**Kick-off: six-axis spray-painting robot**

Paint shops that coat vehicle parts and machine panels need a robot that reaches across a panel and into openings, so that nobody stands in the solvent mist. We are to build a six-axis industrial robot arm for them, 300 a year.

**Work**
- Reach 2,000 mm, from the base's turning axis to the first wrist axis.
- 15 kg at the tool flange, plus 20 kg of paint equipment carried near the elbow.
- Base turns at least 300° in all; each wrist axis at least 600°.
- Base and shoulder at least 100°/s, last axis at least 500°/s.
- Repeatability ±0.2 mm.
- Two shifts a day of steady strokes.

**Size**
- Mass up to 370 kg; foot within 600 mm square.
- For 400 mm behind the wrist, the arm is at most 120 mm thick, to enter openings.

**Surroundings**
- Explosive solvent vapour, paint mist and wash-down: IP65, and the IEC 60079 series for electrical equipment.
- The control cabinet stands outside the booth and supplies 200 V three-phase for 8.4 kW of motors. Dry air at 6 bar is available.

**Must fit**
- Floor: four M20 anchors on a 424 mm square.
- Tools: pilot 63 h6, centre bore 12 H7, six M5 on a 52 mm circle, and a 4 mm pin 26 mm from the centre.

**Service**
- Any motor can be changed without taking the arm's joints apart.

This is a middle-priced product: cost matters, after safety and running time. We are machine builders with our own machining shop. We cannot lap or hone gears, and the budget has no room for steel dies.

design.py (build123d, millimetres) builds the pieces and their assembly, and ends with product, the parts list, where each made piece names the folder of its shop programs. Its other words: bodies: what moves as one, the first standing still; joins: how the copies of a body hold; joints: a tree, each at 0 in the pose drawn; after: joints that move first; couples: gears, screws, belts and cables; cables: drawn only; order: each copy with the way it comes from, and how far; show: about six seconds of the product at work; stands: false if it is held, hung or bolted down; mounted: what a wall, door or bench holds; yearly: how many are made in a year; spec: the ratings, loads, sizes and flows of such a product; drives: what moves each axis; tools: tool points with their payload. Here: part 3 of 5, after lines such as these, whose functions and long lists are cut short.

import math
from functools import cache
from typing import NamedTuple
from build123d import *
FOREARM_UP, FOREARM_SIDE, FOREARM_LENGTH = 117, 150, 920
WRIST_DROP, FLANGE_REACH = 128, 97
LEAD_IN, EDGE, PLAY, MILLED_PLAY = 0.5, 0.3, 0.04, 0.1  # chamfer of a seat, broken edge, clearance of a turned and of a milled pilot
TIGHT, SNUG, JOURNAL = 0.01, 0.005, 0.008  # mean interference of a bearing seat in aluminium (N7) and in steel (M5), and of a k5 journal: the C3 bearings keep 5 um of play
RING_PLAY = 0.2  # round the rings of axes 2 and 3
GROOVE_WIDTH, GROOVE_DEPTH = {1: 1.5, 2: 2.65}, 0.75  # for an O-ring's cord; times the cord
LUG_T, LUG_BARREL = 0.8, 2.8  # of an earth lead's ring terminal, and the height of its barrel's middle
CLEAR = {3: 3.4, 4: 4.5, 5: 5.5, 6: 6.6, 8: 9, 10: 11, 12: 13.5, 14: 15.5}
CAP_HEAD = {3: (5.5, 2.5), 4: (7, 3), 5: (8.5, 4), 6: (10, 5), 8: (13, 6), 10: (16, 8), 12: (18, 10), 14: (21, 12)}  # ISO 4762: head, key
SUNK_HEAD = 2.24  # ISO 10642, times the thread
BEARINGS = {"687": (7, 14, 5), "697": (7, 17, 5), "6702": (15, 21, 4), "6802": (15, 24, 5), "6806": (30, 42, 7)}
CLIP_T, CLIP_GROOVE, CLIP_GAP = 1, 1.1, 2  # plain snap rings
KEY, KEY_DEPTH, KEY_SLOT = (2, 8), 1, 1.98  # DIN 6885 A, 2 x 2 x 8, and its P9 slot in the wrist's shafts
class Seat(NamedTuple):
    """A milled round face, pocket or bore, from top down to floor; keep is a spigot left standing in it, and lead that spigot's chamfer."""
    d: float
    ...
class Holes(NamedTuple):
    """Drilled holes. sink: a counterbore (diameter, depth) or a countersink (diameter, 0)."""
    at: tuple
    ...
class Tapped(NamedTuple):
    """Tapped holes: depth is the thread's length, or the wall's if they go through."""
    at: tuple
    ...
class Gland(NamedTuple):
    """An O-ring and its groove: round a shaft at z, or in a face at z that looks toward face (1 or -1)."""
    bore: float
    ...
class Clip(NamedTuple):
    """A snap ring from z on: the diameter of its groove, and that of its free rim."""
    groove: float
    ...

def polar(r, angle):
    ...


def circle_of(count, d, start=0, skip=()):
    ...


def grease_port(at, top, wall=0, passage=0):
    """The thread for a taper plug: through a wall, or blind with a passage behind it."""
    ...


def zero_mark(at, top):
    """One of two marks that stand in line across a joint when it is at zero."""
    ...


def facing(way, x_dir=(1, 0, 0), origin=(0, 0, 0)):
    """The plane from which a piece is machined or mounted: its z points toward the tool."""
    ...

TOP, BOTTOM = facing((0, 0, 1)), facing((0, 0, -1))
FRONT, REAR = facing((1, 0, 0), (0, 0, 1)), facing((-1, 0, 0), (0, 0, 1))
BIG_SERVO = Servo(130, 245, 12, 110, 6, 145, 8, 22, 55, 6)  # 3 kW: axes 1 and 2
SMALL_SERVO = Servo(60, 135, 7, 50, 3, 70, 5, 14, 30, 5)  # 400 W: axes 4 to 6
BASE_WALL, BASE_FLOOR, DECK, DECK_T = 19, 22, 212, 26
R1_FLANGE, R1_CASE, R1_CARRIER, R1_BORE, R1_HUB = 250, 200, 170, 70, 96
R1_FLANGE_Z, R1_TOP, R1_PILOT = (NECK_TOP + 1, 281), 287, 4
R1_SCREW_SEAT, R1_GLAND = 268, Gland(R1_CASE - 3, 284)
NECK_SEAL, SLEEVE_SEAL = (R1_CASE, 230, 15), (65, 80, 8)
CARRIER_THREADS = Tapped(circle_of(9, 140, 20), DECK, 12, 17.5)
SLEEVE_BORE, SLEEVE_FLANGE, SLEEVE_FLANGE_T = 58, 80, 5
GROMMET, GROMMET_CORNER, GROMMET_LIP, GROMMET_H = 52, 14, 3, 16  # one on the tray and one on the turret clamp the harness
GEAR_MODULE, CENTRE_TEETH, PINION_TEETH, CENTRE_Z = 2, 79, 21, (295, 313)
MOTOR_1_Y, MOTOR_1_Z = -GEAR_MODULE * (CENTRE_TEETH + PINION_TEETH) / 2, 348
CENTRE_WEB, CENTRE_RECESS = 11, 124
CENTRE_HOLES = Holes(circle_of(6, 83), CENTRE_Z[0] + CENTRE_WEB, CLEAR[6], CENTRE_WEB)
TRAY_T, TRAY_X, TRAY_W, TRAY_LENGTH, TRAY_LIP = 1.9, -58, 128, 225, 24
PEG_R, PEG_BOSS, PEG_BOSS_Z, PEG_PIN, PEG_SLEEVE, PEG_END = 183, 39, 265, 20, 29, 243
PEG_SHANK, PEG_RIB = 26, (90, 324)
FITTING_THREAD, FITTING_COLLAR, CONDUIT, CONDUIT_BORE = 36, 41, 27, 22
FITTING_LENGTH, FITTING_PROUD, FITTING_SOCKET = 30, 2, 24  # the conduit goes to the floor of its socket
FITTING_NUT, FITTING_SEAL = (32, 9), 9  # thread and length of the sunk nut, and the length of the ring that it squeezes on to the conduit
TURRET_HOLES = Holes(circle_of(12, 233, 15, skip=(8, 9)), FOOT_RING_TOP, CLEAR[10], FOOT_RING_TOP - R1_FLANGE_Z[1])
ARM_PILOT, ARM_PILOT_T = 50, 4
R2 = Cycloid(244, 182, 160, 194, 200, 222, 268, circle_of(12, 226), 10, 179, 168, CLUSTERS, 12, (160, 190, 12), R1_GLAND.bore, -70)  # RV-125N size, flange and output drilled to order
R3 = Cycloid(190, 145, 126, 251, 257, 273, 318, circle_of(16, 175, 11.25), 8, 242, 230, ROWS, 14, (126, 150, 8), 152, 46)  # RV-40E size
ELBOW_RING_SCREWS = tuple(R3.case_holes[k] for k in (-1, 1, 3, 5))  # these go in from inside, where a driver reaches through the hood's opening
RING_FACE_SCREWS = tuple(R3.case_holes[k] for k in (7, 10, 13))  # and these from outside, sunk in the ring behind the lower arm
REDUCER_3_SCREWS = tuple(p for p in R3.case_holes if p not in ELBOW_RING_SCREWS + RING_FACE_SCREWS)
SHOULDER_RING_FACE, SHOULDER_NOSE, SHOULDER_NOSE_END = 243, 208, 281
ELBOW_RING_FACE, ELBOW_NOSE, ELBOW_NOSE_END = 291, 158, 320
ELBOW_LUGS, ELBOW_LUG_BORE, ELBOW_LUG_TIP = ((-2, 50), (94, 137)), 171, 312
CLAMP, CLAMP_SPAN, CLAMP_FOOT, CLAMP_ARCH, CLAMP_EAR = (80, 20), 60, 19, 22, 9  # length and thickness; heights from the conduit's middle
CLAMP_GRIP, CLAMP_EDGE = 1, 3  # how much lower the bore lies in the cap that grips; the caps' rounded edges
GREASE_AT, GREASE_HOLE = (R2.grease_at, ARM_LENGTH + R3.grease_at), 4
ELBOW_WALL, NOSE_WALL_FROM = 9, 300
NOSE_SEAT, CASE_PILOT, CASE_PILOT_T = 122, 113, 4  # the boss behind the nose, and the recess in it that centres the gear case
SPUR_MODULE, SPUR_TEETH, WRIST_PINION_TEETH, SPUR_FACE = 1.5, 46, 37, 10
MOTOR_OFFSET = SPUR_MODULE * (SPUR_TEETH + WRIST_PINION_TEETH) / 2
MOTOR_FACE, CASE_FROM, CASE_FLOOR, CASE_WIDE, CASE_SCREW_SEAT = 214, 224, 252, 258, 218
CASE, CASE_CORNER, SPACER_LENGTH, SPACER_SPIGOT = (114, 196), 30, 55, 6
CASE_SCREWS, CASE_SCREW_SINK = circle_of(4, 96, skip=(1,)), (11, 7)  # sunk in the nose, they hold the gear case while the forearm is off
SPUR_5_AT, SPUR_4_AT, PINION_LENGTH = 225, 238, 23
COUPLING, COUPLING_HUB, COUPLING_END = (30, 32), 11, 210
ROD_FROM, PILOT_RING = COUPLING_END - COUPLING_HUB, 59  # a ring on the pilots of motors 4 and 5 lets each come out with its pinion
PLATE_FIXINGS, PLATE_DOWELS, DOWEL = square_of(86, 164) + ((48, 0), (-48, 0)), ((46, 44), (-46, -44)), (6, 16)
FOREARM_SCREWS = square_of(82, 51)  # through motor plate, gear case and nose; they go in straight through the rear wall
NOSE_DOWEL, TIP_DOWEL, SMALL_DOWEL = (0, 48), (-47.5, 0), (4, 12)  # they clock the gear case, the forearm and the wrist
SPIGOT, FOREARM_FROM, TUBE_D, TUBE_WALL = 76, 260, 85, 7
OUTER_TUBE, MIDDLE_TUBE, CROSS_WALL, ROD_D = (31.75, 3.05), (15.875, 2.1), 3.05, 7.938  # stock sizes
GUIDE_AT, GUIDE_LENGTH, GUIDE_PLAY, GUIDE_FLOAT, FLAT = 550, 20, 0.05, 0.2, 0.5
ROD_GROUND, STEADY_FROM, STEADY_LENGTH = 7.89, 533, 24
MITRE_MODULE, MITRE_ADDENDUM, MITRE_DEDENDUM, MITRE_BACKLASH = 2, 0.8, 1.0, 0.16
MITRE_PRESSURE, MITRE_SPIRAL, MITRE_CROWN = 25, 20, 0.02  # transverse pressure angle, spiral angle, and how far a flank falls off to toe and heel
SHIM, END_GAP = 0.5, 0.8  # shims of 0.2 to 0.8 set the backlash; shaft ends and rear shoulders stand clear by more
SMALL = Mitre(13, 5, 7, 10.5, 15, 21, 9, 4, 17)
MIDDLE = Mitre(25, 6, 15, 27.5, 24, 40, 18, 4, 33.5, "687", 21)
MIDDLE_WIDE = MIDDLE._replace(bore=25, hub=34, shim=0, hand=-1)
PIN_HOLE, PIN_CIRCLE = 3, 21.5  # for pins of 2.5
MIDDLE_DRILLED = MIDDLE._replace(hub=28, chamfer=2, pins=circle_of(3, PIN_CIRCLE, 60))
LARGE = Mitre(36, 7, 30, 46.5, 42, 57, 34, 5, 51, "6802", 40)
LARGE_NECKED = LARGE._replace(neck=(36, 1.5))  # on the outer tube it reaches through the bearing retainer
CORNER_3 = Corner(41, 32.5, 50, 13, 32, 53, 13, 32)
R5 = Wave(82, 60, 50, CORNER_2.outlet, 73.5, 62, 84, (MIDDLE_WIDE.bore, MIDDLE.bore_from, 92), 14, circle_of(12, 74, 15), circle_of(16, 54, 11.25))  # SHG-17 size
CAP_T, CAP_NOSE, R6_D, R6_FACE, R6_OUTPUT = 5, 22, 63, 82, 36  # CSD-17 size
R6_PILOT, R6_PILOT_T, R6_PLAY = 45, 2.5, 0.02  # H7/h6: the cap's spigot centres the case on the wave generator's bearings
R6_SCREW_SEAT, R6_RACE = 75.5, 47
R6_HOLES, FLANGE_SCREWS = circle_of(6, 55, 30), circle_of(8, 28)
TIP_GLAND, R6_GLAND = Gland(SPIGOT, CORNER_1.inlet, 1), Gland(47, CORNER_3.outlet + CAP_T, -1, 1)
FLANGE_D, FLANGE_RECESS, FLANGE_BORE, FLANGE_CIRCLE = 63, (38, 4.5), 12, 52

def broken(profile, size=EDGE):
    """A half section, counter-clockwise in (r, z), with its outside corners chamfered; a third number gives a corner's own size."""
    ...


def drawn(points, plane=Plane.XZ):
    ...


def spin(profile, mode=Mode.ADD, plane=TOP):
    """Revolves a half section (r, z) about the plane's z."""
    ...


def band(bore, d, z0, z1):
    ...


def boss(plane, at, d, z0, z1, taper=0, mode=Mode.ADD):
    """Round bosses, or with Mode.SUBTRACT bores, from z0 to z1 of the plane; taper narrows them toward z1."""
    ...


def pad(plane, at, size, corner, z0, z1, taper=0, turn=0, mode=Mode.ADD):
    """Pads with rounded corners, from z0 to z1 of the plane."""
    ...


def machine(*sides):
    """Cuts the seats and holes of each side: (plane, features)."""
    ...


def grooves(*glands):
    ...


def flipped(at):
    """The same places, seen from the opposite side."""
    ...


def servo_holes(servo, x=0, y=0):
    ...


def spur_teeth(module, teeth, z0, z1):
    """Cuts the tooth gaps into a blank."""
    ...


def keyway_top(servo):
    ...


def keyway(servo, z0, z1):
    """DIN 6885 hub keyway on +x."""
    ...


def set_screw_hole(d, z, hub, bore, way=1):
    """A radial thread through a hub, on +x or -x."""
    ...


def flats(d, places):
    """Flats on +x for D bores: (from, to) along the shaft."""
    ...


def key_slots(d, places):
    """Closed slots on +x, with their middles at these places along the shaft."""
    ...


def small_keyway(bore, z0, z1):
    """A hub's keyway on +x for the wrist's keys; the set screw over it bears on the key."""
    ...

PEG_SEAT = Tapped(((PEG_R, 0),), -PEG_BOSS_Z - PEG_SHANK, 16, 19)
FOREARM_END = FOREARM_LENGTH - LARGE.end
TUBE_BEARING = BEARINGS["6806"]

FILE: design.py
# ================================================================ Axis 1
SLEEVE_LENGTH = MOTOR_1_Z - DECK + SLEEVE_FLANGE_T - 0.5
SLEEVE = broken([(SLEEVE_BORE / 2, 0, 1.5), (SLEEVE_FLANGE / 2 + 0.04, 0), (SLEEVE_FLANGE / 2 + 0.04, SLEEVE_FLANGE_T), (SLEEVE_SEAL[0] / 2, SLEEVE_FLANGE_T), (SLEEVE_SEAL[0] / 2, SLEEVE_LENGTH, 0.8), (SLEEVE_BORE / 2, SLEEVE_LENGTH, 1.5)], LEAD_IN)
CENTRE_BLANK = broken([*band(R1_BORE, GEAR_MODULE * (CENTRE_TEETH + 2), *CENTRE_Z)[:3], (CENTRE_RECESS / 2, CENTRE_Z[1]), (CENTRE_RECESS / 2 - 4, CENTRE_HOLES.top), (R1_BORE / 2, CENTRE_HOLES.top)], LEAD_IN)
PINION_Z, PINION_HUB = (CENTRE_Z[0] - 1, CENTRE_Z[1] + 1, CENTRE_Z[1] + 21), 36
PINION_BLANK = broken([(BIG_SERVO.shaft / 2, PINION_Z[0]), (GEAR_MODULE * (PINION_TEETH + 2) / 2, PINION_Z[0]), (GEAR_MODULE * (PINION_TEETH + 2) / 2, PINION_Z[1]), (PINION_HUB / 2, PINION_Z[1]), (PINION_HUB / 2, PINION_Z[2]), (BIG_SERVO.shaft / 2, PINION_Z[2])], LEAD_IN)

PINION_SET = set_screw_hole(6, PINION_Z[2] - 9, PINION_HUB, BIG_SERVO.shaft, -1)
PEG_LENGTH, PEG_HEAD, PEG_THREAD, PEG_RELIEF, PEG_KEY = PEG_BOSS_Z - PEG_END, (PEG_SLEEVE - 5, 3), (PEG_SEAT.d, PEG_SHANK + 17), (13, PEG_SHANK + 4), 10
PEG_R_PIN = PEG_PIN / 2 - MILLED_PLAY
PEG = broken([(0, -PEG_LENGTH), (PEG_HEAD[0] / 2, -PEG_LENGTH, 1), (PEG_HEAD[0] / 2, PEG_HEAD[1] - PEG_LENGTH), (PEG_R_PIN, PEG_HEAD[1] - PEG_LENGTH), (PEG_R_PIN, PEG_SHANK, LEAD_IN),
              (PEG_RELIEF[0] / 2, PEG_SHANK), (PEG_RELIEF[0] / 2, PEG_RELIEF[1]), (PEG_THREAD[0] / 2, PEG_RELIEF[1], 0), (PEG_THREAD[0] / 2, PEG_THREAD[1], 1.4), (0, PEG_THREAD[1])])
PEG_SOCKET = Holes(((0, 0),), PEG_LENGTH, PEG_KEY, PEG_KEY + 2, blind=True)
PEG_BUFFER = broken(band(PEG_PIN, PEG_SLEEVE, PEG_HEAD[1] - PEG_LENGTH, -0.3), LEAD_IN)  # hard polyurethane, free between the peg's head and the turret


def turned(profile, *sides, glands=()):
    """A piece that is turned to a half section and grooved, and then drilled or milled from these sides."""
    with BuildPart() as part:
        spin(profile)
        grooves(*glands)
        machine(*sides)
    return part.part


def make_cable_sleeve():
    return turned(SLEEVE)


def make_centre_gear():
    with BuildPart() as part:
        spin(CENTRE_BLANK)
        spur_teeth(GEAR_MODULE, CENTRE_TEETH, *CENTRE_Z)
        machine((TOP, [CENTRE_HOLES]))
    return part.part


def make_turret_pinion():
    with BuildPart() as part:
        spin(PINION_BLANK)
        spur_teeth(GEAR_MODULE, PINION_TEETH, *PINION_Z[:2])
        keyway(BIG_SERVO, PINION_Z[0], PINION_Z[2])
        machine(PINION_SET)
    return part.part


def make_stop_peg():
    with BuildPart() as part:
        spin(PEG)
        machine((BOTTOM, [PEG_SOCKET]))
        with BuildSketch(TOP.offset(-PEG_LENGTH)):
            RegularPolygon(PEG_KEY / 2, 6, major_radius=False)
        extrude(amount=PEG_KEY, mode=Mode.SUBTRACT)
    return part.part


def make_peg_sleeve():
    return turned(PEG_BUFFER)


# ================================================================ Axes 2 and 3
def ring_profile(unit, face, nose, end, lugs=0):
    """A ring that clamps a reducer's flange and carries the lip seal, which runs on the reducer's output."""
    r, (shaft, seal, _) = (unit.flange - RING_PLAY) / 2, unit.seal
    outside = [(r, lugs, 1), (nose / 2, lugs)] if lugs else [(r, face, 1.5), (nose / 2 + 4, face), (nose / 2, face + 4)]
    inside = [(shaft / 2 + 2, end), (shaft / 2 + 2, unit.face), (seal / 2, unit.face)]
    return broken([(seal / 2, unit.flange_to), (r, unit.flange_to), *outside, (nose / 2, end, 1.5), *inside], LEAD_IN)


SHOULDER_RING = ring_profile(R2, SHOULDER_RING_FACE, SHOULDER_NOSE, SHOULDER_NOSE_END)
ELBOW_RING = ring_profile(R3, ELBOW_RING_FACE, ELBOW_NOSE, ELBOW_NOSE_END, ELBOW_LUG_TIP)
SHOULDER_GLAND, ELBOW_GLAND = Gland(R2.flange - 3, R2.flange_to + 4), Gland(R3.flange - 3, R3.flange_to + 11.3)
SHOULDER_RING_SIDE = (BOTTOM, [Tapped(flipped(R2.case_holes), -R2.flange_to, R2.case_screw, 14.5)])
ELBOW_RING_SIDE = (BOTTOM, [Seat(21, -R3.flange_to, -R3.flange_to - 9, tuple((1.04 * x, -1.04 * y) for x, y in REDUCER_3_SCREWS)), Tapped(flipped(ELBOW_RING_SCREWS), -R3.flange_to, R3.case_screw, 11)])
RING_FACE_HOLES = Holes(RING_FACE_SCREWS, ELBOW_RING_FACE, CLEAR[5], ELBOW_RING_FACE - R3.flange_to, sink=(9.5, 6.2))
ELBOW_RING_MARK = (REAR, [zero_mark((ELBOW_NOSE_END - 4, 0), ELBOW_NOSE / 2)])
OUTLET_2 = (facing((*polar(1, 165), 0), (0, 0, 1)), grease_port(((SHOULDER_RING_FACE - 6.5, 0),), R2.flange / 2, passage=(R2.flange - R2.seal[1]) / 2 + 1))  # grease leaves reducer 2 by its open main bearing
LUG_GAPS = ((ELBOW_LUGS[0][1], ELBOW_LUGS[1][0]), (ELBOW_LUGS[1][1], 360 + ELBOW_LUGS[0][0]))


def make_shoulder_ring():
    return turned(SHOULDER_RING, SHOULDER_RING_SIDE, OUTLET_2, glands=[SHOULDER_GLAND])


def make_elbow_ring():
    with BuildPart() as part:
        spin(ELBOW_RING)
        grooves(ELBOW_GLAND)
        spin(band(ELBOW_NOSE, ELBOW_LUG_BORE, ELBOW_RING_FACE, ELBOW_LUG_TIP), Mode.SUBTRACT)
        for start, end in LUG_GAPS:
            gap = drawn(band(ELBOW_NOSE + 2, R3.flange + 10, ELBOW_RING_FACE, ELBOW_LUG_TIP + 1), Plane.XZ.rotated((0, 0, start)))
            revolve(gap, Axis.Z, end - start, mode=Mode.SUBTRACT)
        machine(ELBOW_RING_SIDE, (TOP, [RING_FACE_HOLES]), ELBOW_RING_MARK)
    return part.part


# The conduit runs along y through both halves of a clamp. The lower clamp grips it; in the upper one it twists and slides
CLAMP_BORE, CLAMP_FLARE = CONDUIT + 0.4, 1.5
CLAMP_HOLES = ((CLAMP_SPAN / 2, 0), (-CLAMP_SPAN / 2, 0))


def clamp_outline(cap, grip=0):
    with BuildSketch() as sketch:
        if cap:
            Rectangle(CLAMP[0], CLAMP_EAR, align=(Align.CENTER, Align.MIN))
            Circle(CLAMP_ARCH)
            split(bisect_by=Plane.XZ, keep=Keep.BOTTOM)
            fillet(sketch.vertices().filter_by_position(Axis.Y, 1, CLAMP_ARCH).filter_by_position(Axis.X, -CLAMP_SPAN / 2, CLAMP_SPAN / 2), 5)
            fillet(sketch.vertices().filter_by(lambda v: v.Y > 1 and abs(v.X) > CLAMP_SPAN / 2), CLAMP_EDGE + 1)
        else:
            Rectangle(CLAMP[0], CLAMP_FOOT, align=(Align.CENTER, Align.MAX))
        with Locations((0, -grip)):
            Circle(CLAMP_BORE / 2, mode=Mode.SUBTRACT)
    return sketch.sketch


def clamp_half(cap, grip=0):
    with BuildPart() as part:
        extrude(Plane.XZ * clamp_outline(cap, grip), CLAMP[1] / 2, both=True)
        if cap:
            fillet([e for face in part.faces().filter_by(Axis.Y) for e in face.edges() if e.center().Z > 1 and math.hypot(e.center().X, e.center().Z) > CLAMP_BORE / 2 + 1], CLAMP_EDGE)
        for side in (1, -1):
            spin([(0, CLAMP[1] / 2 - CLAMP_FLARE), (CLAMP_BORE / 2, CLAMP[1] / 2 - CLAMP_FLARE), (CLAMP_BORE / 2 + CLAMP_FLARE, CLAMP[1] / 2), (0, CLAMP[1] / 2)], Mode.SUBTRACT, facing((0, side, 0), origin=(0, 0, -grip)))
        machine((TOP, [Holes(CLAMP_HOLES, CLAMP_EAR * cap, CLEAR[6], CLAMP_EAR if cap else CLAMP_FOOT)]))
    return part.part


def make_clamp_base():
    return clamp_half(cap=False)


def make_clamp_cap():
    return clamp_half(cap=True)


def make_grip_cap():
    return clamp_half(cap=True, grip=CLAMP_GRIP)


# ================================================================ Wrist drive in the elbow: z along the forearm
WRIST_MOTORS = ((0, MOTOR_OFFSET), (0, -MOTOR_OFFSET), (0, 0))
SPUR_TIP, WRIST_PINION_TIP = (SPUR_MODULE * (teeth + 2) for teeth in (SPUR_TEETH, WRIST_PINION_TEETH))
# The gear case is sealed by a ring on the forearm's spigot, one on each pilot ring and one at each end of the spacer; its flat joint and its threads take anaerobic sealant
CASE_GLAND, RING_GLAND = Gland(SPIGOT, NOSE_WALL_FROM - GROOVE_WIDTH[2] / 2), Gland(PILOT_RING - 3, 5)
SPACER_FROM = MOTOR_FACE - SPACER_LENGTH
SPACER_GLANDS = [Gland(SMALL_SERVO.pilot, -z, 1, 1) for z in (MOTOR_FACE, SPACER_FROM)]
CASE_SIDES = (
    (BOTTOM, [
        Seat(SPIGOT, -CASE_FROM, -NOSE_WALL_FROM - 0.5, fit=True),
        Seat(WRIST_PINION_TIP + 5.5, -CASE_FROM, -CASE_FLOOR, WRIST_MOTORS[:2]),
        Holes(flipped(FOREARM_SCREWS), -CASE_FROM, CLEAR[10], NOSE_WALL_FROM - CASE_FROM),
        Tapped(flipped(PLATE_FIXINGS), -CASE_FROM, 6, 13),
        Holes(flipped(PLATE_DOWELS), -CASE_FROM, DOWEL[0], DOWEL[1] / 2 + 2, ream=True, blind=True)]),
    (TOP, [
        Seat(2 * CASE[1], NOSE_WALL_FROM, CASE_WIDE, keep=CASE_PILOT - MILLED_PLAY, fit=True, lead=1),
        Seat(SPIGOT + 2 * GROOVE_DEPTH * CASE_GLAND.cord, NOSE_WALL_FROM, NOSE_WALL_FROM - CASE_GLAND.width),
        Tapped(CASE_SCREWS, NOSE_WALL_FROM, 6, 14),
        Holes((NOSE_DOWEL,), NOSE_WALL_FROM, DOWEL[0], DOWEL[1] / 2 + 2, ream=True, blind=True)]),
)
CASE_PORTS = grease_port(((36, 0), (-36, 0)), -MOTOR_FACE, wall=CASE_FROM - MOTOR_FACE)  # the spur gears' grease goes in below and out above
MOTOR_PLATE_SIDE = (BOTTOM, [
    Seat(PILOT_RING, -MOTOR_FACE, -CASE_FROM - 0.5, WRIST_MOTORS[:2], fit=True),
    SPACER_GLANDS[0].milled(step=True),
    Seat(SMALL_SERVO.pilot, SPACER_GLANDS[0].floor, -CASE_FROM - 0.5, fit=True),
    Holes(flipped(FOREARM_SCREWS), -MOTOR_FACE, CLEAR[10], CASE_FROM - MOTOR_FACE, sink=(17, CASE_SCREW_SEAT - MOTOR_FACE)),
    Holes(flipped(PLATE_FIXINGS), -MOTOR_FACE, CLEAR[6], CASE_FROM - MOTOR_FACE),
    Holes(flipped(PLATE_DOWELS), -MOTOR_FACE, DOWEL[0] + 0.02, CASE_FROM - MOTOR_FACE, ream=True),
    Tapped(tuple(p for at in WRIST_MOTORS for p in servo_holes(SMALL_SERVO, *at)), -MOTOR_FACE, SMALL_SERVO.screw, CASE_FROM - MOTOR_FACE, through=True),
    *CASE_PORTS])
SPACER_END = MOTOR_FACE + SPACER_SPIGOT
SPACER_SIDES = (
    (TOP, [Seat(2 * SMALL_SERVO.frame, SPACER_END, MOTOR_FACE, keep=SMALL_SERVO.pilot - MILLED_PLAY, fit=True, lead=LEAD_IN), Seat(44, SPACER_END, SPACER_FROM - 0.5), Holes(servo_holes(SMALL_SERVO), MOTOR_FACE, CLEAR[5], SPACER_LENGTH)]),
    (BOTTOM, [SPACER_GLANDS[1].milled(step=True), Seat(SMALL_SERVO.pilot, SPACER_GLANDS[1].floor, -SPACER_FROM - SMALL_SERVO.pilot_length - 1, fit=True)]),
)
RING_PROFILE = broken(band(SMALL_SERVO.pilot, PILOT_RING - PLAY, 0, 9))
WRIST_PINION_HUB = 26
WRIST_PINION = broken([(SMALL_SERVO.shaft / 2, 0), (WRIST_PINION_TIP / 2, 0), (WRIST_PINION_TIP / 2, SPUR_FACE), (WRIST_PINION_HUB / 2, SPUR_FACE), (WRIST_PINION_HUB / 2, PINION_LENGTH), (SMALL_SERVO.shaft / 2, PINION_LENGTH)])
WRIST_PINION_SET = set_screw_hole(5, SPUR_FACE + 6, WRIST_PINION_HUB, SMALL_SERVO.shaft, -1)
LIP = 1.5  # between a gear's bearing seat and its bore
OUTER_FROM, MIDDLE_FROM = SPUR_4_AT + BEARINGS["6802"][2] + LIP, COUPLING_END + BEARINGS["687"][2] + LIP
OUTER_SET_AT, MIDDLE_SET_AT, ROD_SET_AT = SPUR_4_AT + SPUR_FACE + 5.5, SPUR_5_AT - 4, COUPLING_END - COUPLING_HUB / 2
OUTER_KEY_AT, MIDDLE_KEY_AT = OUTER_SET_AT, MIDDLE_SET_AT + 1.5
OUTER_KEYWAY, MIDDLE_KEYWAY = (OUTER_KEY_AT - KEY[1] / 2 - 0.5, FOREARM_FROM), (MIDDLE_KEY_AT - KEY[1] / 2 - 0.5, SPUR_4_AT)


def bearing_seat(name, z, bore):
    """The inside of a gear, from its bore back to the bearing that lies in its face at z."""
    d, outside, width = BEARINGS[name]
    lip, seat = (outside - 0.3 * (outside - d)) / 2, (outside - SNUG) / 2
    return [(bore / 2, z + width + LIP), (lip, z + width + LIP, 0), (lip, z + width, 0), (seat, z + width), (seat, z)]


OUTER_SPUR = broken([(SPUR_TIP / 2, SPUR_4_AT), (SPUR_TIP / 2, SPUR_4_AT + SPUR_FACE), (LARGE.hub / 2, SPUR_4_AT + SPUR_FACE), (LARGE.hub / 2, FOREARM_FROM - 1), (LARGE.shim / 2, FOREARM_FROM - 1), (LARGE.shim / 2, FOREARM_FROM, 0), (LARGE.bore / 2, FOREARM_FROM), *bearing_seat("6802", SPUR_4_AT, LARGE.bore)])
MIDDLE_SPUR = broken([(MIDDLE.hub / 2, COUPLING_END), (MIDDLE.hub / 2, SPUR_5_AT), (SPUR_TIP / 2, SPUR_5_AT), (SPUR_TIP / 2, SPUR_5_AT + SPUR_FACE), (MIDDLE.shim / 2, SPUR_5_AT + SPUR_FACE), (MIDDLE.shim / 2, SPUR_4_AT, 0), (MIDDLE.bore / 2, SPUR_4_AT), *bearing_seat("687", COUPLING_END, MIDDLE.bore)])
OUTER_SPUR_SET = set_screw_hole(LARGE.screw, OUTER_SET_AT, LARGE.hub, LARGE.bore)
MIDDLE_SPUR_SET = set_screw_hole(MIDDLE.screw, MIDDLE_SET_AT, MIDDLE.hub, MIDDLE.bore)


def make_gear_case():
    with BuildPart() as part:
        pad(TOP, [(0, 0)], CASE, CASE_CORNER, CASE_FROM, NOSE_WALL_FROM)
        machine(*CASE_SIDES)
    return part.part


def make_motor_plate():
    with BuildPart() as part:
        pad(TOP, [(0, 0)], CASE, CASE_CORNER, MOTOR_FACE, CASE_FROM)
        machine(MOTOR_PLATE_SIDE)
    return part.part


def make_motor_spacer():
    with BuildPart() as part:
        pad(TOP, [(0, 0)], (SMALL_SERVO.frame, SMALL_SERVO.frame), 5, SPACER_FROM, SPACER_END)
        machine(*SPACER_SIDES)
    return part.part


def make_pilot_ring():
    return turned(RING_PROFILE, glands=[RING_GLAND])


def make_wrist_pinion():
    with BuildPart() as part:
        spin(WRIST_PINION)
        spur_teeth(SPUR_MODULE, WRIST_PINION_TEETH, 0, SPUR_FACE)
        keyway(SMALL_SERVO, 0, PINION_LENGTH)
        machine(WRIST_PINION_SET)
    return part.part


def tube_spur(profile, z, bore, keyed, set_screw):
    with BuildPart() as part:
        spin(profile)
        spur_teeth(SPUR_MODULE, SPUR_TEETH, z, z + SPUR_FACE)
        small_keyway(bore, *keyed)
        machine(set_screw)
    return part.part


def make_outer_spur_gear():
    return tube_spur(OUTER_SPUR, SPUR_4_AT, LARGE.bore, OUTER_KEYWAY, OUTER_SPUR_SET)


def make_middle_spur_gear():
    return tube_spur(MIDDLE_SPUR, SPUR_5_AT, MIDDLE.bore, MIDDLE_KEYWAY, MIDDLE_SPUR_SET)


# ================================================================ Shafts
class Shaft(NamedTuple):
    """Steps (diameter, up to) from its start along z, its bore, where its keys and flats lie, its snap rings, and the lead-in of its bore."""
    start: float
    steps: tuple
    bore: float
    keys: tuple
    flats: tuple = ()
    clips: tuple = ()
    mouth: float = 0

    @property
    def profile(self):
        starts = (self.start, *(end for _, end in self.steps))
        outside = [((d + JOURNAL * (d == self.steps[0][0])) / 2, at) for (d, end), z in zip(self.steps, starts) for at in (z, end)]
        return broken([(self.bore / 2, self.start, self.mouth), (*outside[0], EDGE), *outside[1:-1], (*outside[-1], EDGE), (self.bore / 2, starts[-1], self.mouth)], 0)


def key_at(gear):
    """The middle of the key, near the end of a mitre gear's hub."""
    return gear.end - SHIM - 0.5 - KEY[1] / 2


def relieved(d, first, second, end):
    """The steps of a shaft that is ground under size between its two journals, so that it slides through its bearings."""
    return (d, first + 0.5), (d - 0.05, second - 0.5), (d, end)


def on_forearm(z):
    """A distance back from the first apex, as a place along the forearm."""
    return FOREARM_LENGTH - z


SMALL_BEARING_END, LARGE_BEARING_END = MIDDLE.bearing_at + BEARINGS["687"][2], LARGE.bearing_at + BEARINGS["6802"][2]
OUTER = Shaft(OUTER_FROM + END_GAP, ((LARGE.bore, FOREARM_FROM + TUBE_BEARING[2]), (OUTER_TUBE[0], FOREARM_END - TUBE_BEARING[2]), (LARGE.bore, on_forearm(LARGE.bore_from + END_GAP))), OUTER_TUBE[0] - 2 * OUTER_TUBE[1], (OUTER_KEY_AT, on_forearm(key_at(LARGE))), mouth=1)
# Both supports are built on their shafts at the bench: the steady's bearing is pressed to a shoulder, and snap rings shut it in and hold the guide
STEADY_BEARING_END = GUIDE_AT + BEARINGS["6702"][2]
TUBE_CLIP, STEADY_CLIP = Clip(14.4, 17.9, GUIDE_AT - CLIP_T), Clip(21.6, 18.1, STEADY_BEARING_END)
ROD_CLIPS = tuple(Clip(7.5, 10.1, z) for z in (GUIDE_AT - GUIDE_FLOAT - CLIP_T, GUIDE_AT + GUIDE_LENGTH + GUIDE_FLOAT))
INNER = Shaft(MIDDLE_FROM + END_GAP, (*relieved(MIDDLE.bore, OUTER_FROM - LIP, GUIDE_AT - 2, STEADY_BEARING_END), (MIDDLE_TUBE[0], on_forearm(LARGE_BEARING_END)), (MIDDLE.bore, on_forearm(MIDDLE.bore_from + END_GAP))),
              MIDDLE_TUBE[0] - 2 * MIDDLE_TUBE[1], (MIDDLE_KEY_AT, on_forearm(key_at(MIDDLE))), clips=(TUBE_CLIP,), mouth=LEAD_IN)
ROD = Shaft(ROD_FROM, ((SMALL.bore, MIDDLE_FROM - LIP + END_GAP), (ROD_GROUND, on_forearm(SMALL_BEARING_END)), (SMALL.bore, on_forearm(SMALL.bore_from))), 0, (ROD_SET_AT, on_forearm(key_at(SMALL))), clips=ROD_CLIPS)
CROSS_TUBE = Shaft(MIDDLE.bore_from + END_GAP, relieved(MIDDLE.bore, LARGE_BEARING_END, FOREARM_SIDE - LARGE_BEARING_END, FOREARM_SIDE - MIDDLE.bore_from - END_GAP), MIDDLE_TUBE[0] - 2 * CROSS_WALL, (key_at(MIDDLE), FOREARM_SIDE - key_at(MIDDLE)))
CROSS_SHAFT = Shaft(SMALL.bore_from, relieved(SMALL.bore, SMALL_BEARING_END, FOREARM_SIDE - SMALL_BEARING_END, FOREARM_SIDE - SMALL.bore_from), 0, (key_at(SMALL), FOREARM_SIDE - key_at(SMALL)))
DOWN_SHAFT = Shaft(SMALL.bore_from, relieved(SMALL.bore, SMALL_BEARING_END, R5.shaft[2] - BEARINGS["697"][2], WRIST_DROP - SMALL.bore_from), 0, (key_at(SMALL), WRIST_DROP - key_at(SMALL)))
CAP_FACE = CORNER_3.outlet + CAP_T
CAP_END = CAP_FACE + R6_PILOT_T
ROLL_BEARINGS, WAVE_6 = (SMALL.end, CAP_END - BEARINGS["687"][2]), (CAP_FACE + 3, CAP_FACE + 13)
WAVE_6_BORE, WAVE_6_SEAT, END_WASHER = 6, WAVE_6[1] - 4, (3.2, 9, 1)  # a screw in the shaft's end holds the wave generator against a shoulder
ROLL_END = WAVE_6_SEAT - 0.5
ROLL_SHAFT = Shaft(SMALL.bore_from, (*relieved(SMALL.bore, SMALL_BEARING_END, ROLL_BEARINGS[1], CAP_END), (WAVE_6_BORE - R6_PLAY, ROLL_END)), 0, (key_at(SMALL),), ((CAP_END, ROLL_END),))
ROLL_THREAD = (TOP, [Tapped(((0, 0),), ROLL_END, 3, 8.5)])
ROD_GUIDE = broken(band(ROD_GROUND + GUIDE_PLAY, INNER.bore - 0.25, GUIDE_AT, GUIDE_AT + GUIDE_LENGTH), LEAD_IN)
GUIDE_GLANDS = [Gland(10, GUIDE_AT + z, cord=1) for z in (4, GUIDE_LENGTH - 4)]  # its two rings centre it in the drawn bore of the middle tube, and take it round
STEADY_SEAT, STEADY_BORE, STEADY_D, STEADY_END = BEARINGS["6702"][1] - TIGHT, 19, OUTER.bore - 0.25, STEADY_FROM + STEADY_LENGTH
TUBE_STEADY = broken([(STEADY_BORE / 2, STEADY_FROM), (STEADY_D / 2, STEADY_FROM, LEAD_IN), (STEADY_D / 2, STEADY_END), (STEADY_SEAT / 2, STEADY_END), (STEADY_SEAT / 2, GUIDE_AT), (STEADY_BORE / 2, GUIDE_AT, 0)])
STEADY_GLANDS = [Gland(22.5, z) for z in (STEADY_FROM + 3.5, GUIDE_AT - 3)]  # likewise in the outer tube
DISTANCE_SLEEVE = broken(band(SMALL.bore + 0.1, SMALL.shim, R5.shaft[2], WRIST_DROP - SMALL.end), 0.15)


def shaft_of(shaft, *sides):
    with BuildPart() as part:
        spin(shaft.profile)
        for clip in shaft.clips:
            spin(clip.recess, Mode.SUBTRACT)
        key_slots(shaft.steps[0][0], shaft.keys)
        flats(shaft.steps[-1][0], shaft.flats)
        machine(*sides)
    return part.part


def make_outer_tube():
    return shaft_of(OUTER)


def make_middle_tube():
    return shaft_of(INNER)


def make_drive_rod():
    return shaft_of(ROD)


def make_cross_tube():
    return shaft_of(CROSS_TUBE)


def make_cross_shaft():
    return shaft_of(CROSS_SHAFT)


def make_down_shaft():
    return shaft_of(DOWN_SHAFT)


def make_roll_shaft():
    return shaft_of(ROLL_SHAFT, ROLL_THREAD)


def make_rod_guide():
    return turned(ROD_GUIDE, glands=GUIDE_GLANDS)


def make_tube_steady():
    with BuildPart() as part:
        spin(TUBE_STEADY)
        grooves(*STEADY_GLANDS)
        spin(STEADY_CLIP.recess, Mode.SUBTRACT)
    return part.part


def make_distance_sleeve():
    return turned(DISTANCE_SLEEVE)


# ================================================================ Mitre gears: z from the apex
def on_cone(gear, height, scale=1):
    """(r, z) of a point so many modules over the pitch cone at the heel, drawn toward the apex by scale."""
    r, rise = MITRE_MODULE * gear.teeth / 2, MITRE_MODULE * height / math.sqrt(2)
    return scale * (r + rise), scale * (r - rise)


def toe(gear):
    return 1 - gear.face / (MITRE_MODULE * gear.teeth / math.sqrt(2))


def mitre_blank(gear):
    heel, front = on_cone(gear, -2 if gear.bearing else -1.2), on_cone(gear, -1.4, toe(gear))
    rim = [(*on_cone(gear, MITRE_ADDENDUM, toe(gear)), 0), (*on_cone(gear, MITRE_ADDENDUM), 0), (*heel, 0)]
    back = heel[1] + 0.55 * (heel[0] - gear.hub / 2) * (gear.teeth == LARGE.teeth)
    end = gear.end - SHIM * bool(gear.shim)
    if gear.bearing:
        dish = [(MIDDLE.hub / 2 + 2, gear.bearing_at), (front[0] - 2, front[1]), front] if gear.teeth == LARGE.teeth else [(on_cone(gear, 0, toe(gear))[0] * 2 - gear.bearing_at, gear.bearing_at)]
        inside = [*bearing_seat(gear.bearing, gear.bearing_at, gear.bore), *dish]
    else:
        inside = [(gear.bore / 2, front[1]), front]
    if gear.neck:
        d, length = gear.neck
        hub_end = [(gear.hub / 2, end - length), (d / 2, end - length), (d / 2, end)]
    else:
        hub_end = [(gear.hub / 2, end, gear.chamfer)]
    return broken([*rim, (gear.hub / 2, back), *hub_end, (gear.bore / 2, end, 0.2), *inside])


def gap_half_width(gear, height):
    """Half the tooth gap on the back cone, so many modules over the pitch cone, from the equivalent spur gear."""
    teeth, angle = gear.teeth * math.sqrt(2), math.radians(MITRE_PRESSURE)
    pitch_r, r, involute = teeth / 2, teeth / 2 + height, lambda a: math.tan(a) - a
    pressure = math.acos(min(pitch_r * math.cos(angle) / r, 1))
    return MITRE_MODULE * r * (math.pi / 2 / teeth - involute(angle) + involute(pressure)) + MITRE_BACKLASH / 4


def flank_points(gear, side, scale):
    """Root, pitch line and just over the tip of one flank of the gap whose middle lies on +x: a crowned spiral of constant angle."""
    middle, points = (1 + toe(gear)) / 2, []
    twist = gear.hand * math.sqrt(2) * math.tan(math.radians(MITRE_SPIRAL)) * math.log(scale / middle)
    crown = MITRE_CROWN * ((scale - middle) / (1 - middle)) ** 2
    for height in (-MITRE_DEDENDUM, 0, MITRE_ADDENDUM + 0.1):
        r, z = on_cone(gear, height, scale)
        turn = twist + side * (gap_half_width(gear, height) * scale + crown) / r
        points.append(Vector(r * math.cos(turn), r * math.sin(turn), z))
    return points


def gap_stations(gear):
    """Before the toe, midway and behind the heel."""
    return toe(gear) - 0.05, (toe(gear) + 1) / 2, 1.05


def mitre_holes(gear):
    """The set screw's thread, and the holes for the press pins, which are drilled from the face."""
    pins = (BOTTOM, [Holes(flipped(gear.pins), -gear.bearing_at, PIN_HOLE, gear.end - gear.bearing_at)])
    return set_screw_hole(gear.screw, gear.screw_at, gear.hub, gear.bore), *[pins] * bool(gear.pins)


def mitre_keyway(gear):
    """It runs out before a bearing's seat."""
    return key_at(gear) - KEY[1] / 2 - 0.5 if gear.bearing else on_cone(gear, -1.4, toe(gear))[1], gear.end - SHIM * bool(gear.shim)


def tooth_gap(gear):
    flanks = [[Edge.make_three_point_arc(*flank_points(gear, side, scale)) for side in (1, -1)] for scale in gap_stations(gear)]
    sections = [Wire([left, Edge.make_line(left @ 1, right @ 1), right, Edge.make_line(right @ 0, left @ 0)]) for left, right in flanks]
    return Solid(Shell([*Shell.make_loft(sections).faces(), *(Face.make_surface_from_curves(*pair) for pair in flanks[::2])])).fix()


def mitre_gear(gear):
    with BuildPart() as part:
        spin(mitre_blank(gear))
        with PolarLocations(0, gear.teeth):
            add(tooth_gap(gear), mode=Mode.SUBTRACT)
        small_keyway(gear.bore, *mitre_keyway(gear))
        machine(*mitre_holes(gear))
    return part.part


def make_large_mitre_gear():
    return mitre_gear(LARGE_NECKED)


def make_middle_mitre_gear():
    return mitre_gear(MIDDLE_DRILLED)


def make_wave_mitre_gear():
    return mitre_gear(MIDDLE_WIDE)


def make_small_mitre_gear():
    return mitre_gear(SMALL)


def make_large_left_mitre_gear():
    return mitre_gear(LARGE._replace(hand=-1))


def make_middle_left_mitre_gear():
    return mitre_gear(MIDDLE_DRILLED._replace(hand=-1))


def make_small_left_mitre_gear():
    return mitre_gear(SMALL._replace(hand=-1))


# ================================================================ Axis 6: z from the last apex
CAP_PILOT, CAP_PILOT_FROM, CAP_SPIGOT, CAP_BORE = CORNER_3.outlet_bore - PLAY, CORNER_3.outlet - 8, R6_PILOT - R6_PLAY, BEARINGS["687"][1] - TIGHT
BEARING_CAP = broken([(CAP_NOSE / 2, SMALL.end), (CAP_NOSE / 2, CAP_PILOT_FROM), (CAP_PILOT / 2, CAP_PILOT_FROM), (CAP_PILOT / 2, CORNER_3.outlet), (R6_D / 2, CORNER_3.outlet), (R6_D / 2, CAP_FACE), (CAP_SPIGOT / 2, CAP_FACE), (CAP_SPIGOT / 2, CAP_END),
                      (CAP_BORE / 2, CAP_END), (CAP_BORE / 2, ROLL_BEARINGS[1]), (6, ROLL_BEARINGS[1], 0), (6, SMALL_BEARING_END, 0), (CAP_BORE / 2, SMALL_BEARING_END), (CAP_BORE / 2, SMALL.end)])
CAP_SIDE, CAP_GLAND = (TOP, [Holes(R6_HOLES, CAP_FACE, CLEAR[3], CAP_T)]), Gland(CORNER_3.outlet_bore - 3, CORNER_3.outlet - 4)
FLANGE_GROOVE = 2
FLANGE = broken([(FLANGE_BORE / 2, R6_FACE), (FLANGE_D / 2 - 2, R6_FACE), (FLANGE_D / 2 - 2, R6_FACE + FLANGE_GROOVE), (FLANGE_D / 2, R6_FACE + FLANGE_GROOVE), (FLANGE_D / 2, FLANGE_REACH),
                 (FLANGE_RECESS[0] / 2, FLANGE_REACH), (FLANGE_RECESS[0] / 2, FLANGE_REACH - FLANGE_RECESS[1]), (FLANGE_BORE / 2, FLANGE_REACH - FLANGE_RECESS[1])], LEAD_IN)
FLANGE_SIDE = (TOP, [
    Holes(FLANGE_SCREWS, FLANGE_REACH - FLANGE_RECESS[1], CLEAR[4], FLANGE_REACH - FLANGE_RECESS[1] - R6_FACE, sink=(8, 4)),
    Tapped(circle_of(6, FLANGE_CIRCLE), FLANGE_REACH, 5, 8),
    Holes(((0, FLANGE_CIRCLE / 2),), FLANGE_REACH, 4, 5, ream=True, blind=True)])
ZERO_NOTCH = (6, 2.5, 24)  # width, depth, where its round end lies


def make_bearing_cap():
    return turned(BEARING_CAP, CAP_SIDE, glands=[CAP_GLAND])


def make_tool_flange():
    width, depth, inner = ZERO_NOTCH
    with BuildPart() as part:
        spin(FLANGE)
        machine(FLANGE_SIDE)
        with BuildSketch(TOP.offset(FLANGE_REACH)):
            with Locations((0, -inner - 10)):
                SlotOverall(20, width, rotation=90)
        extrude(amount=-depth, mode=Mode.SUBTRACT)
    return part.part


# ================================================================ Bought parts
def hex_socket(key, top, depth):
    with BuildSketch(TOP.offset(top)) as sketch:
        RegularPolygon(key / 2, 6, major_radius=False)
    extrude(sketch.sketch, -depth, mode=Mode.SUBTRACT)

@cache
def cap_screw(d, length):
    head, key = CAP_HEAD[d]
    with BuildPart() as part:
        spin(broken([(0, -length), (d / 2, -length, min(0.12 * d, 0.6)), (d / 2, 0), (head / 2, 0, 0), (head / 2, d, d / 10), (0, d)]))
        hex_socket(key, d, 0.55 * d)
    return part.part


@cache
def sunk_screw(d, length):
    head = SUNK_HEAD * d
    with BuildPart() as part:
        spin(broken([(0, -length), (d / 2, -length, d / 10), (d / 2, (d - head) / 2), (head / 2, 0, 0), (0, 0)]))
        hex_socket(2 * d / 3, 0, 0.44 * d)
    return part.part


@cache
def set_screw(d, length):
    with BuildPart() as part:
        spin(broken([(0, -length), (d / 2, -length, 0.12 * d), (d / 2, 0, 0), (0, 0)]))
        hex_socket(d / 2, 0, 0.39 * min(d, length))
    return part.part


@cache
def bearing_ring(name, outer):
    d, outside, width = BEARINGS[name]
    parting = d + 0.325 * (outside - d)
    return turned(broken(band(parting + 0.4, outside, 0, width) if outer else band(d, parting, 0, width), 0.15))


def make_lip_seal(shaft, outside, width):
    """DIN 3760: a cup with one lip."""
    r, wall = shaft / 2, min(2.5, width / 4)
    return turned([(r + 0.8, 0), (outside / 2, 0), (outside / 2, width), (outside / 2 - wall, width), (outside / 2 - wall, wall), (r + wall + 0.5, wall), (r + wall, width - 1), (r, width - 1), (r, width - 2.5)])


@cache
def make_o_ring(bore, cord):
    with BuildPart() as part:
        Torus((bore + cord) / 2, cord / 2)
    return part.part


@cache
def make_washer(bore, outside, thickness):
    return turned(band(bore, outside, 0, thickness))


def make_stopper(d, length):
    return turned(broken(band(0, d, 0, length), 1))


@cache
def make_taper_plug(d, length, pitch):
    with BuildPart() as part:
        spin(broken(band(0, d, -length, 0), pitch / 2))
        hex_socket(d / 2, 0, length / 2)
    return part.part


@cache
def make_key():
    """It lies along x, on z = 0."""
    with BuildPart() as part:
        with BuildSketch():
            SlotOverall(KEY[1], KEY[0])
        extrude(amount=KEY[0])
    return part.part


def make_grommet(size, leads):
    """Its groove sits in a sheet that lies on z = 0; leads: the diameter and place of each."""
    z0, z1 = (TRAY_T - GROMMET_H) / 2, (TRAY_T + GROMMET_H) / 2
    with BuildPart() as part:
        pad(TOP, [(0, 0)], [size + 0.4] * 2, GROMMET_CORNER + 0.2, z0, z1)
        for lip in ((-GROMMET_LIP, 0), (TRAY_T, TRAY_T + GROMMET_LIP)):
            pad(TOP, [(0, 0)], [size + 2 * GROMMET_LIP] * 2, GROMMET_CORNER + GROMMET_LIP, *lip)
        machine((TOP, [Holes((at,), z1, d, GROMMET_H) for d, at in leads]))
    return part.part


@cache
def make_snap_ring(groove, rim):
    with BuildPart() as part:
        spin(band(*sorted((groove, rim)), 0, CLIP_T))
        pad(TOP, [(groove / 2, 0)], (groove / 2, CLIP_GAP), 0, 0, CLIP_T, mode=Mode.SUBTRACT)
    return part.part


def make_dowel(d, length):
    return turned(broken(band(0, d, 0, length), d / 10))


def make_earth_lug(d):
    """A ring terminal, with its barrel toward +x."""
    with BuildPart() as part:
        with BuildSketch():
            Circle(d)
            Rectangle(d + 4, 5, align=(Align.MIN, Align.CENTER))
            Circle(d / 2 + 0.2, mode=Mode.SUBTRACT)
        extrude(amount=LUG_T)
        boss(FRONT, [(LUG_BARREL, 0)], 4.8, d + 3, d + 10)
    return part.part


def servo_sockets(servo):
    """Where the power and the encoder plug end, on the motor's +x side."""
    return (servo.frame / 2 + 0.12 * servo.frame + 4, 0, -0.6 * servo.length), (0.42 * servo.frame + 12, 0, -0.93 * servo.length)


def make_servo_case(servo):
    w, length = servo.frame, servo.length
    with BuildPart() as part:
        pad(TOP, [(0, 0)], (w, w), w / 12, -servo.flange, 0)
        boss(TOP, [(0, 0)], servo.pilot - PLAY, 0, servo.pilot_length)
        for z0, z1, size in ((-0.66 * length, -servo.flange, w), (-0.85 * length, -0.66 * length, w - 2)):  # stator, brake
            with BuildSketch(TOP.offset(z0)):
                Rectangle(size, size)
                Rectangle(*[servo.circle - CAP_HEAD[servo.screw][0] - 2] * 2, rotation=45, mode=Mode.INTERSECT)
            extrude(amount=z1 - z0)
        boss(TOP, [(0, 0)], 0.84 * w, -length, -0.85 * length)  # encoder
        for (x, _, z), d in zip(servo_sockets(servo), (0.14 * w + 8, 12)):
            boss(FRONT, [(z, 0)], d, 0.35 * w, x)
        boss(TOP, [(0, 0)], 0.5 * w + 1, -0.6 * length, -servo.flange - 8, mode=Mode.SUBTRACT)
        boss(TOP, [(0, 0)], servo.shaft + PLAY, -0.9 * length, servo.pilot_length, mode=Mode.SUBTRACT)
        machine((TOP, [Holes(servo_holes(servo), 0, CLEAR[servo.screw], servo.flange)]))
    return part.part


def shaft_thread(servo):
    return Tapped(((0, 0),), servo.shaft_length, 6, 18)


def make_servo_rotor(servo):
    with BuildPart() as part:
        boss(TOP, [(0, 0)], servo.shaft, 1 - 0.9 * servo.length, servo.shaft_length)
        boss(TOP, [(0, 0)], 0.5 * servo.frame, 0.05 - 0.6 * servo.length, -servo.flange - 8.05)
        top = keyway_top(servo) - 0.3
        pad(TOP, [(top / 2, 0)], (top, servo.key), 0, 0.36 * servo.shaft_length, servo.shaft_length - 1)
        if servo is not SMALL_SERVO:
            machine((TOP, [shaft_thread(servo)]))
    return part.part


R1_THREADS = Tapped(TURRET_HOLES.at, R1_FLANGE_Z[1], 10, R1_FLANGE_Z[1] - R1_FLANGE_Z[0], through=True)
R1_HUB_THREADS = Tapped(CENTRE_HOLES.at, CENTRE_Z[0], 6, 12)
R1_RACE = (DECK + 22, DECK + 52)


def make_reducer_1_case():
    (z0, z1), r, inner = R1_FLANGE_Z, R1_CASE / 2, R1_CARRIER / 2 + 0.1
    return turned([(inner, DECK + 10), (r, DECK + 10), (r, z0), (R1_FLANGE / 2, z0), (R1_FLANGE / 2, z1), (r - PLAY / 2, z1), (r - PLAY / 2, R1_TOP), (inner, R1_TOP),
                   (inner, R1_RACE[1] + 0.05), (inner + 5, R1_RACE[1] + 0.05), (inner + 5, R1_RACE[0] - 0.05), (inner, R1_RACE[0] - 0.05)], (TOP, [R1_THREADS]), glands=[R1_GLAND])


def make_reducer_1_carrier():
    r, hub = R1_CARRIER / 2 - PLAY / 2, R1_HUB / 2 + 0.05
    profile = [(R1_BORE / 2, DECK), (r, DECK), (r, R1_RACE[0]), (r + 5, R1_RACE[0]), (r + 5, R1_RACE[1]), (r, R1_RACE[1]), (r, R1_TOP - 1), (hub, R1_TOP - 1),
               (hub, R1_RACE[1] + 10.05), (hub + 4, R1_RACE[1] + 10.05), (hub + 4, R1_RACE[1] - 0.05), (R1_BORE / 2, R1_RACE[1] - 0.05)]
    return turned(profile, (TOP, [Holes(CARRIER_THREADS.at, R1_TOP - 1, CLEAR[12], R1_TOP - DECK, sink=(20, R1_TOP - 1 - R1_SCREW_SEAT))]))


def make_reducer_1_input():
    r, z = R1_HUB / 2, R1_RACE[1]
    return turned([(R1_BORE / 2 - 1.5, z), (r + 4, z), (r + 4, z + 10), (r, z + 10), (r, CENTRE_Z[0]), (R1_BORE / 2 - PLAY / 2, CENTRE_Z[0]), (R1_BORE / 2 - PLAY / 2, CENTRE_Z[0] + 5), (R1_BORE / 2 - 1.5, CENTRE_Z[0] + 5)], (TOP, [R1_HUB_THREADS]))


def cycloid_threads(unit):
    return Tapped(unit.output_holes, unit.face, unit.output_screw, 24)


def cycloid_race(unit):
    return unit.rear + 12, unit.face - 22


def flange_glands(unit):
    """One in each face of a reducer's flange, inside its screws."""
    return Gland(unit.flange_ring, unit.flange_from, -1), Gland(unit.flange_ring, unit.flange_to, 1)


def grease_gland(unit):
    """Round the passage by which grease goes from the lower arm's hub through a reducer's output."""
    return Gland(GREASE_HOLE + 2, unit.face, 1, at=(0, unit.grease_at))


def make_cycloid_case(unit):
    r, inner, end, (z0, z1) = unit.spigot / 2, unit.output / 2 + 0.1, unit.face - 12, cycloid_race(unit)
    profile = [(inner, unit.rear), (r, unit.rear), (r, unit.flange_from), (unit.flange / 2 - PLAY / 2, unit.flange_from), (unit.flange / 2 - PLAY / 2, unit.flange_to), (r, unit.flange_to), (r, end), (inner, end),
               (inner, z1 + 0.05), (inner + 4, z1 + 0.05), (inner + 4, z0 - 0.05), (inner, z0 - 0.05)]
    return turned(profile, (TOP, [Holes(unit.case_holes, unit.flange_to, CLEAR[unit.case_screw], unit.flange_to - unit.flange_from)]), glands=flange_glands(unit))


def make_cycloid_output(unit, servo):
    r, hub, (z0, z1) = unit.output / 2, servo.shaft / 2 + 7.1, cycloid_race(unit)
    profile = [(hub, unit.rear + 1), (r, unit.rear + 1), (r, z0), (r + 4, z0), (r + 4, z1), (r, z1), (r, unit.face), (ARM_PILOT / 2 - PLAY / 2, unit.face), (ARM_PILOT / 2 - PLAY / 2, unit.face + ARM_PILOT_T),
               (0, unit.face + ARM_PILOT_T), (0, unit.face - 9), (hub, unit.face - 9)]
    grease = grease_gland(unit)
    return turned(profile, (TOP, [cycloid_threads(unit), grease.milled(), Holes((grease.at,), unit.face, GREASE_HOLE, unit.face - unit.rear)]))


def input_seat(unit, servo):
    """Where the head of the screw bears that holds an input gear on its motor's shaft."""
    return unit.motor_face + servo.shaft_length + 10


def make_cycloid_input(unit, servo):
    """The input gear, which comes with the reducer and goes in on the motor's shaft, without its teeth."""
    r, start, end, tip = servo.shaft / 2, unit.motor_face + servo.pilot_length + 6, unit.motor_face + servo.shaft_length, unit.face - 10
    with BuildPart() as part:
        spin([(r, start), (r + 7, start), (r + 7, tip - 1), (r + 6, tip), (0, tip), (0, end), (r, end)])
        keyway(servo, start, end)
        machine((TOP, [Holes(((0, 0),), tip, CLEAR[6], tip - end, sink=(11, tip - input_seat(unit, servo)))]))
    return part.part


def wave_threads(unit):
    return Tapped(unit.output_holes, unit.face, 3, 8)


def wave_glands(unit):
    """Round the case's spigot, and round the output."""
    return Gland(unit.spigot - 3, unit.flange_from - 4), Gland(unit.output - 3, unit.face - 3)


def make_wave_case(unit):
    r, shaft, spigot, race = unit.flange / 2, unit.shaft[0] / 2 + 0.05, unit.spigot / 2 - PLAY / 2, unit.output / 2 + 0.1
    z0, z1 = unit.flange_from + 3, unit.flange_to
    profile = [(shaft, unit.spigot_from), (spigot, unit.spigot_from), (spigot, unit.flange_from), (r, unit.flange_from), (r, z1), (race, z1), (race, z1 - 2.95), (race + 2, z1 - 2.95), (race + 2, z0 - 0.05), (shaft + 7, z0 - 0.05), (shaft + 7, z0 - 3), (shaft, z0 - 3)]
    return turned(profile, (TOP, [Holes(unit.flange_holes, z1, CLEAR[3], z1 - unit.flange_from)]), glands=wave_glands(unit)[:1])


def make_wave_output(unit):
    r, shaft, z0, z1 = unit.output / 2 - PLAY / 2, unit.shaft[0] / 2 + 0.05, unit.flange_from + 3, unit.flange_to
    return turned([(shaft + 7, z0), (r + 2, z0), (r + 2, z1 - 3), (r, z1 - 3), (r, unit.face), (shaft, unit.face), (shaft, z1 + 0.05), (shaft + 7, z1 + 0.05)], (TOP, [wave_threads(unit)]), glands=wave_glands(unit)[1:])


def make_wave_input(unit, gear, bearing):
    """The wave generator on its hollow shaft, with a key slot for the gear and a bearing seat at the far end."""
    (d, start, end), z0, (_, seat, width) = unit.shaft, unit.flange_from + 0.05, BEARINGS[bearing]
    with BuildPart() as part:
        spin([(unit.hollow / 2, start), (d / 2, start), (d / 2, z0), (d / 2 + 6.9, z0), (d / 2 + 6.9, unit.flange_to), (d / 2, unit.flange_to), (d / 2, end), ((seat - SNUG) / 2, end), ((seat - SNUG) / 2, end - width), (unit.hollow / 2, end - width)])
        key_slots(d, [key_at(gear)])
    return part.part


R6_CASE_END = R6_FACE - 0.6
R6_CASE_SIDE = (TOP, [Holes(R6_HOLES, R6_CASE_END, CLEAR[3], R6_CASE_END - CAP_FACE, sink=(6, R6_CASE_END - R6_SCREW_SEAT))])
R6_OUTPUT_THREADS = (TOP, [Tapped(FLANGE_SCREWS, R6_FACE, 4, 7)])


def make_reducer_6_case():
    r, z, pilot, race = R6_OUTPUT / 2 + 0.1, R6_FACE - 2.95, R6_PILOT / 2, R6_RACE / 2 + 0.1
    profile = [(pilot, CAP_FACE + EDGE), (pilot + EDGE, CAP_FACE), (R6_D / 2, CAP_FACE), (R6_D / 2, R6_CASE_END), (r, R6_CASE_END), (r, z), (race, z), (race, WAVE_6[1] + 0.05), (22.1, WAVE_6[1] + 0.05), (22.1, WAVE_6[0]), (pilot, WAVE_6[0])]
    return turned(profile, R6_CASE_SIDE, glands=[R6_GLAND])


def make_reducer_6_output():
    r, z = R6_OUTPUT / 2, WAVE_6[1] + 0.1
    profile = [(0, z + 1), (22.1, z + 1), (22.1, z), (R6_RACE / 2, z), (R6_RACE / 2, R6_FACE - 3), (r, R6_FACE - 3), (r, R6_FACE), (FLANGE_BORE / 2 - PLAY / 2, R6_FACE), (FLANGE_BORE / 2 - PLAY / 2, R6_FACE + 2.5), (0, R6_FACE + 2.5)]
    return turned(profile, R6_OUTPUT_THREADS)


def make_reducer_6_input():
    """The wave generator, with a D bore, and a recess for the screw that holds it."""
    recess = END_WASHER[1] / 2 + 0.5
    with BuildPart() as part:
        spin([(0, CAP_END), (SMALL.shim / 2, CAP_END), (SMALL.shim / 2, WAVE_6[0]), (22, WAVE_6[0]), (22, WAVE_6[1]), (recess, WAVE_6[1]), (recess, WAVE_6_SEAT), (0, WAVE_6_SEAT)])
        with BuildSketch(TOP.offset(CAP_END)):
            Circle(WAVE_6_BORE / 2)
            split(bisect_by=Plane.YZ.offset(WAVE_6_BORE / 2 - FLAT), keep=Keep.BOTTOM)
        extrude(amount=WAVE_6_SEAT - CAP_END, mode=Mode.SUBTRACT)
    return part.part


COUPLING_FROM = COUPLING_END - COUPLING[1]
HUB_SET_AT = COUPLING_FROM + COUPLING_HUB / 2
COUPLING_SET, HUB_SET = set_screw_hole(4, ROD_SET_AT, COUPLING[0], SMALL.bore), set_screw_hole(4, HUB_SET_AT, COUPLING[0], SMALL_SERVO.shaft, -1)


def claws(z1, mode):
    for turn in (60, 180, 300):
        pad(TOP, [polar(10.5, turn)], (7, 6), 1, COUPLING_FROM + COUPLING_HUB, z1, turn=turn, mode=mode)


def make_coupling():
    """The jaw coupling's half on the rod, with the spider drawn as part of it."""
    r, start, end = COUPLING[0] / 2, COUPLING_FROM + COUPLING_HUB + 1, COUPLING_END
    with BuildPart() as part:
        spin([(5, start), (r, start), (r, end - 1), (SMALL.shim / 2, end - 1), (SMALL.shim / 2, end), (SMALL.bore / 2, end), (SMALL.bore / 2, ROD_FROM), (5, ROD_FROM)])
        claws(ROD_FROM, Mode.SUBTRACT)
        small_keyway(SMALL.bore, ROD_FROM, end)
        machine(COUPLING_SET)
    return part.part


def make_coupling_hub():
    """Its half on the motor's shaft, whose claws plug into the spider."""
    with BuildPart() as part:
        spin(band(SMALL_SERVO.shaft, COUPLING[0], COUPLING_FROM, COUPLING_FROM + COUPLING_HUB))
        keyway(SMALL_SERVO, COUPLING_FROM, COUPLING_FROM + COUPLING_HUB)
        claws(ROD_FROM - 1, Mode.ADD)
        machine(HUB_SET)
    return part.part


CONDUIT_END, NUT_END = FITTING_PROUD - FITTING_SOCKET, FITTING_PROUD - FITTING_NUT[1]


def make_conduit_fitting():
    """The gland's body, tightened by the hexagon in its bore before the conduit goes in."""
    socket, chamber, floor = CONDUIT / 2 + 0.1, FITTING_NUT[0] / 2, NUT_END - FITTING_SEAL
    with BuildPart() as part:
        spin(broken([(0, -FITTING_LENGTH), (FITTING_THREAD / 2, -FITTING_LENGTH), (FITTING_THREAD / 2, 0), (FITTING_COLLAR / 2, 0, 0), (FITTING_COLLAR / 2, FITTING_PROUD), (chamber, FITTING_PROUD, 0),
                     (chamber, floor), (socket, floor), (socket, CONDUIT_END), (0, CONDUIT_END)], LEAD_IN))
        hex_socket(CONDUIT_BORE, CONDUIT_END, FITTING_LENGTH + CONDUIT_END)
    return part.part


def make_conduit_seal():
    """As squeezed."""
    return turned(band(CONDUIT, FITTING_NUT[0], NUT_END - FITTING_SEAL, NUT_END))


def make_conduit_nut():
    """A hook spanner turns it by the slots in its face."""
    with BuildPart() as part:
        spin(broken(band(CONDUIT + 0.4, FITTING_NUT[0], NUT_END, FITTING_PROUD)))
        for turn in (0, 90):
            pad(TOP, [(0, 0)], (FITTING_COLLAR, 3), 0, 0, FITTING_PROUD, turn=turn, mode=Mode.SUBTRACT)
    return part.part
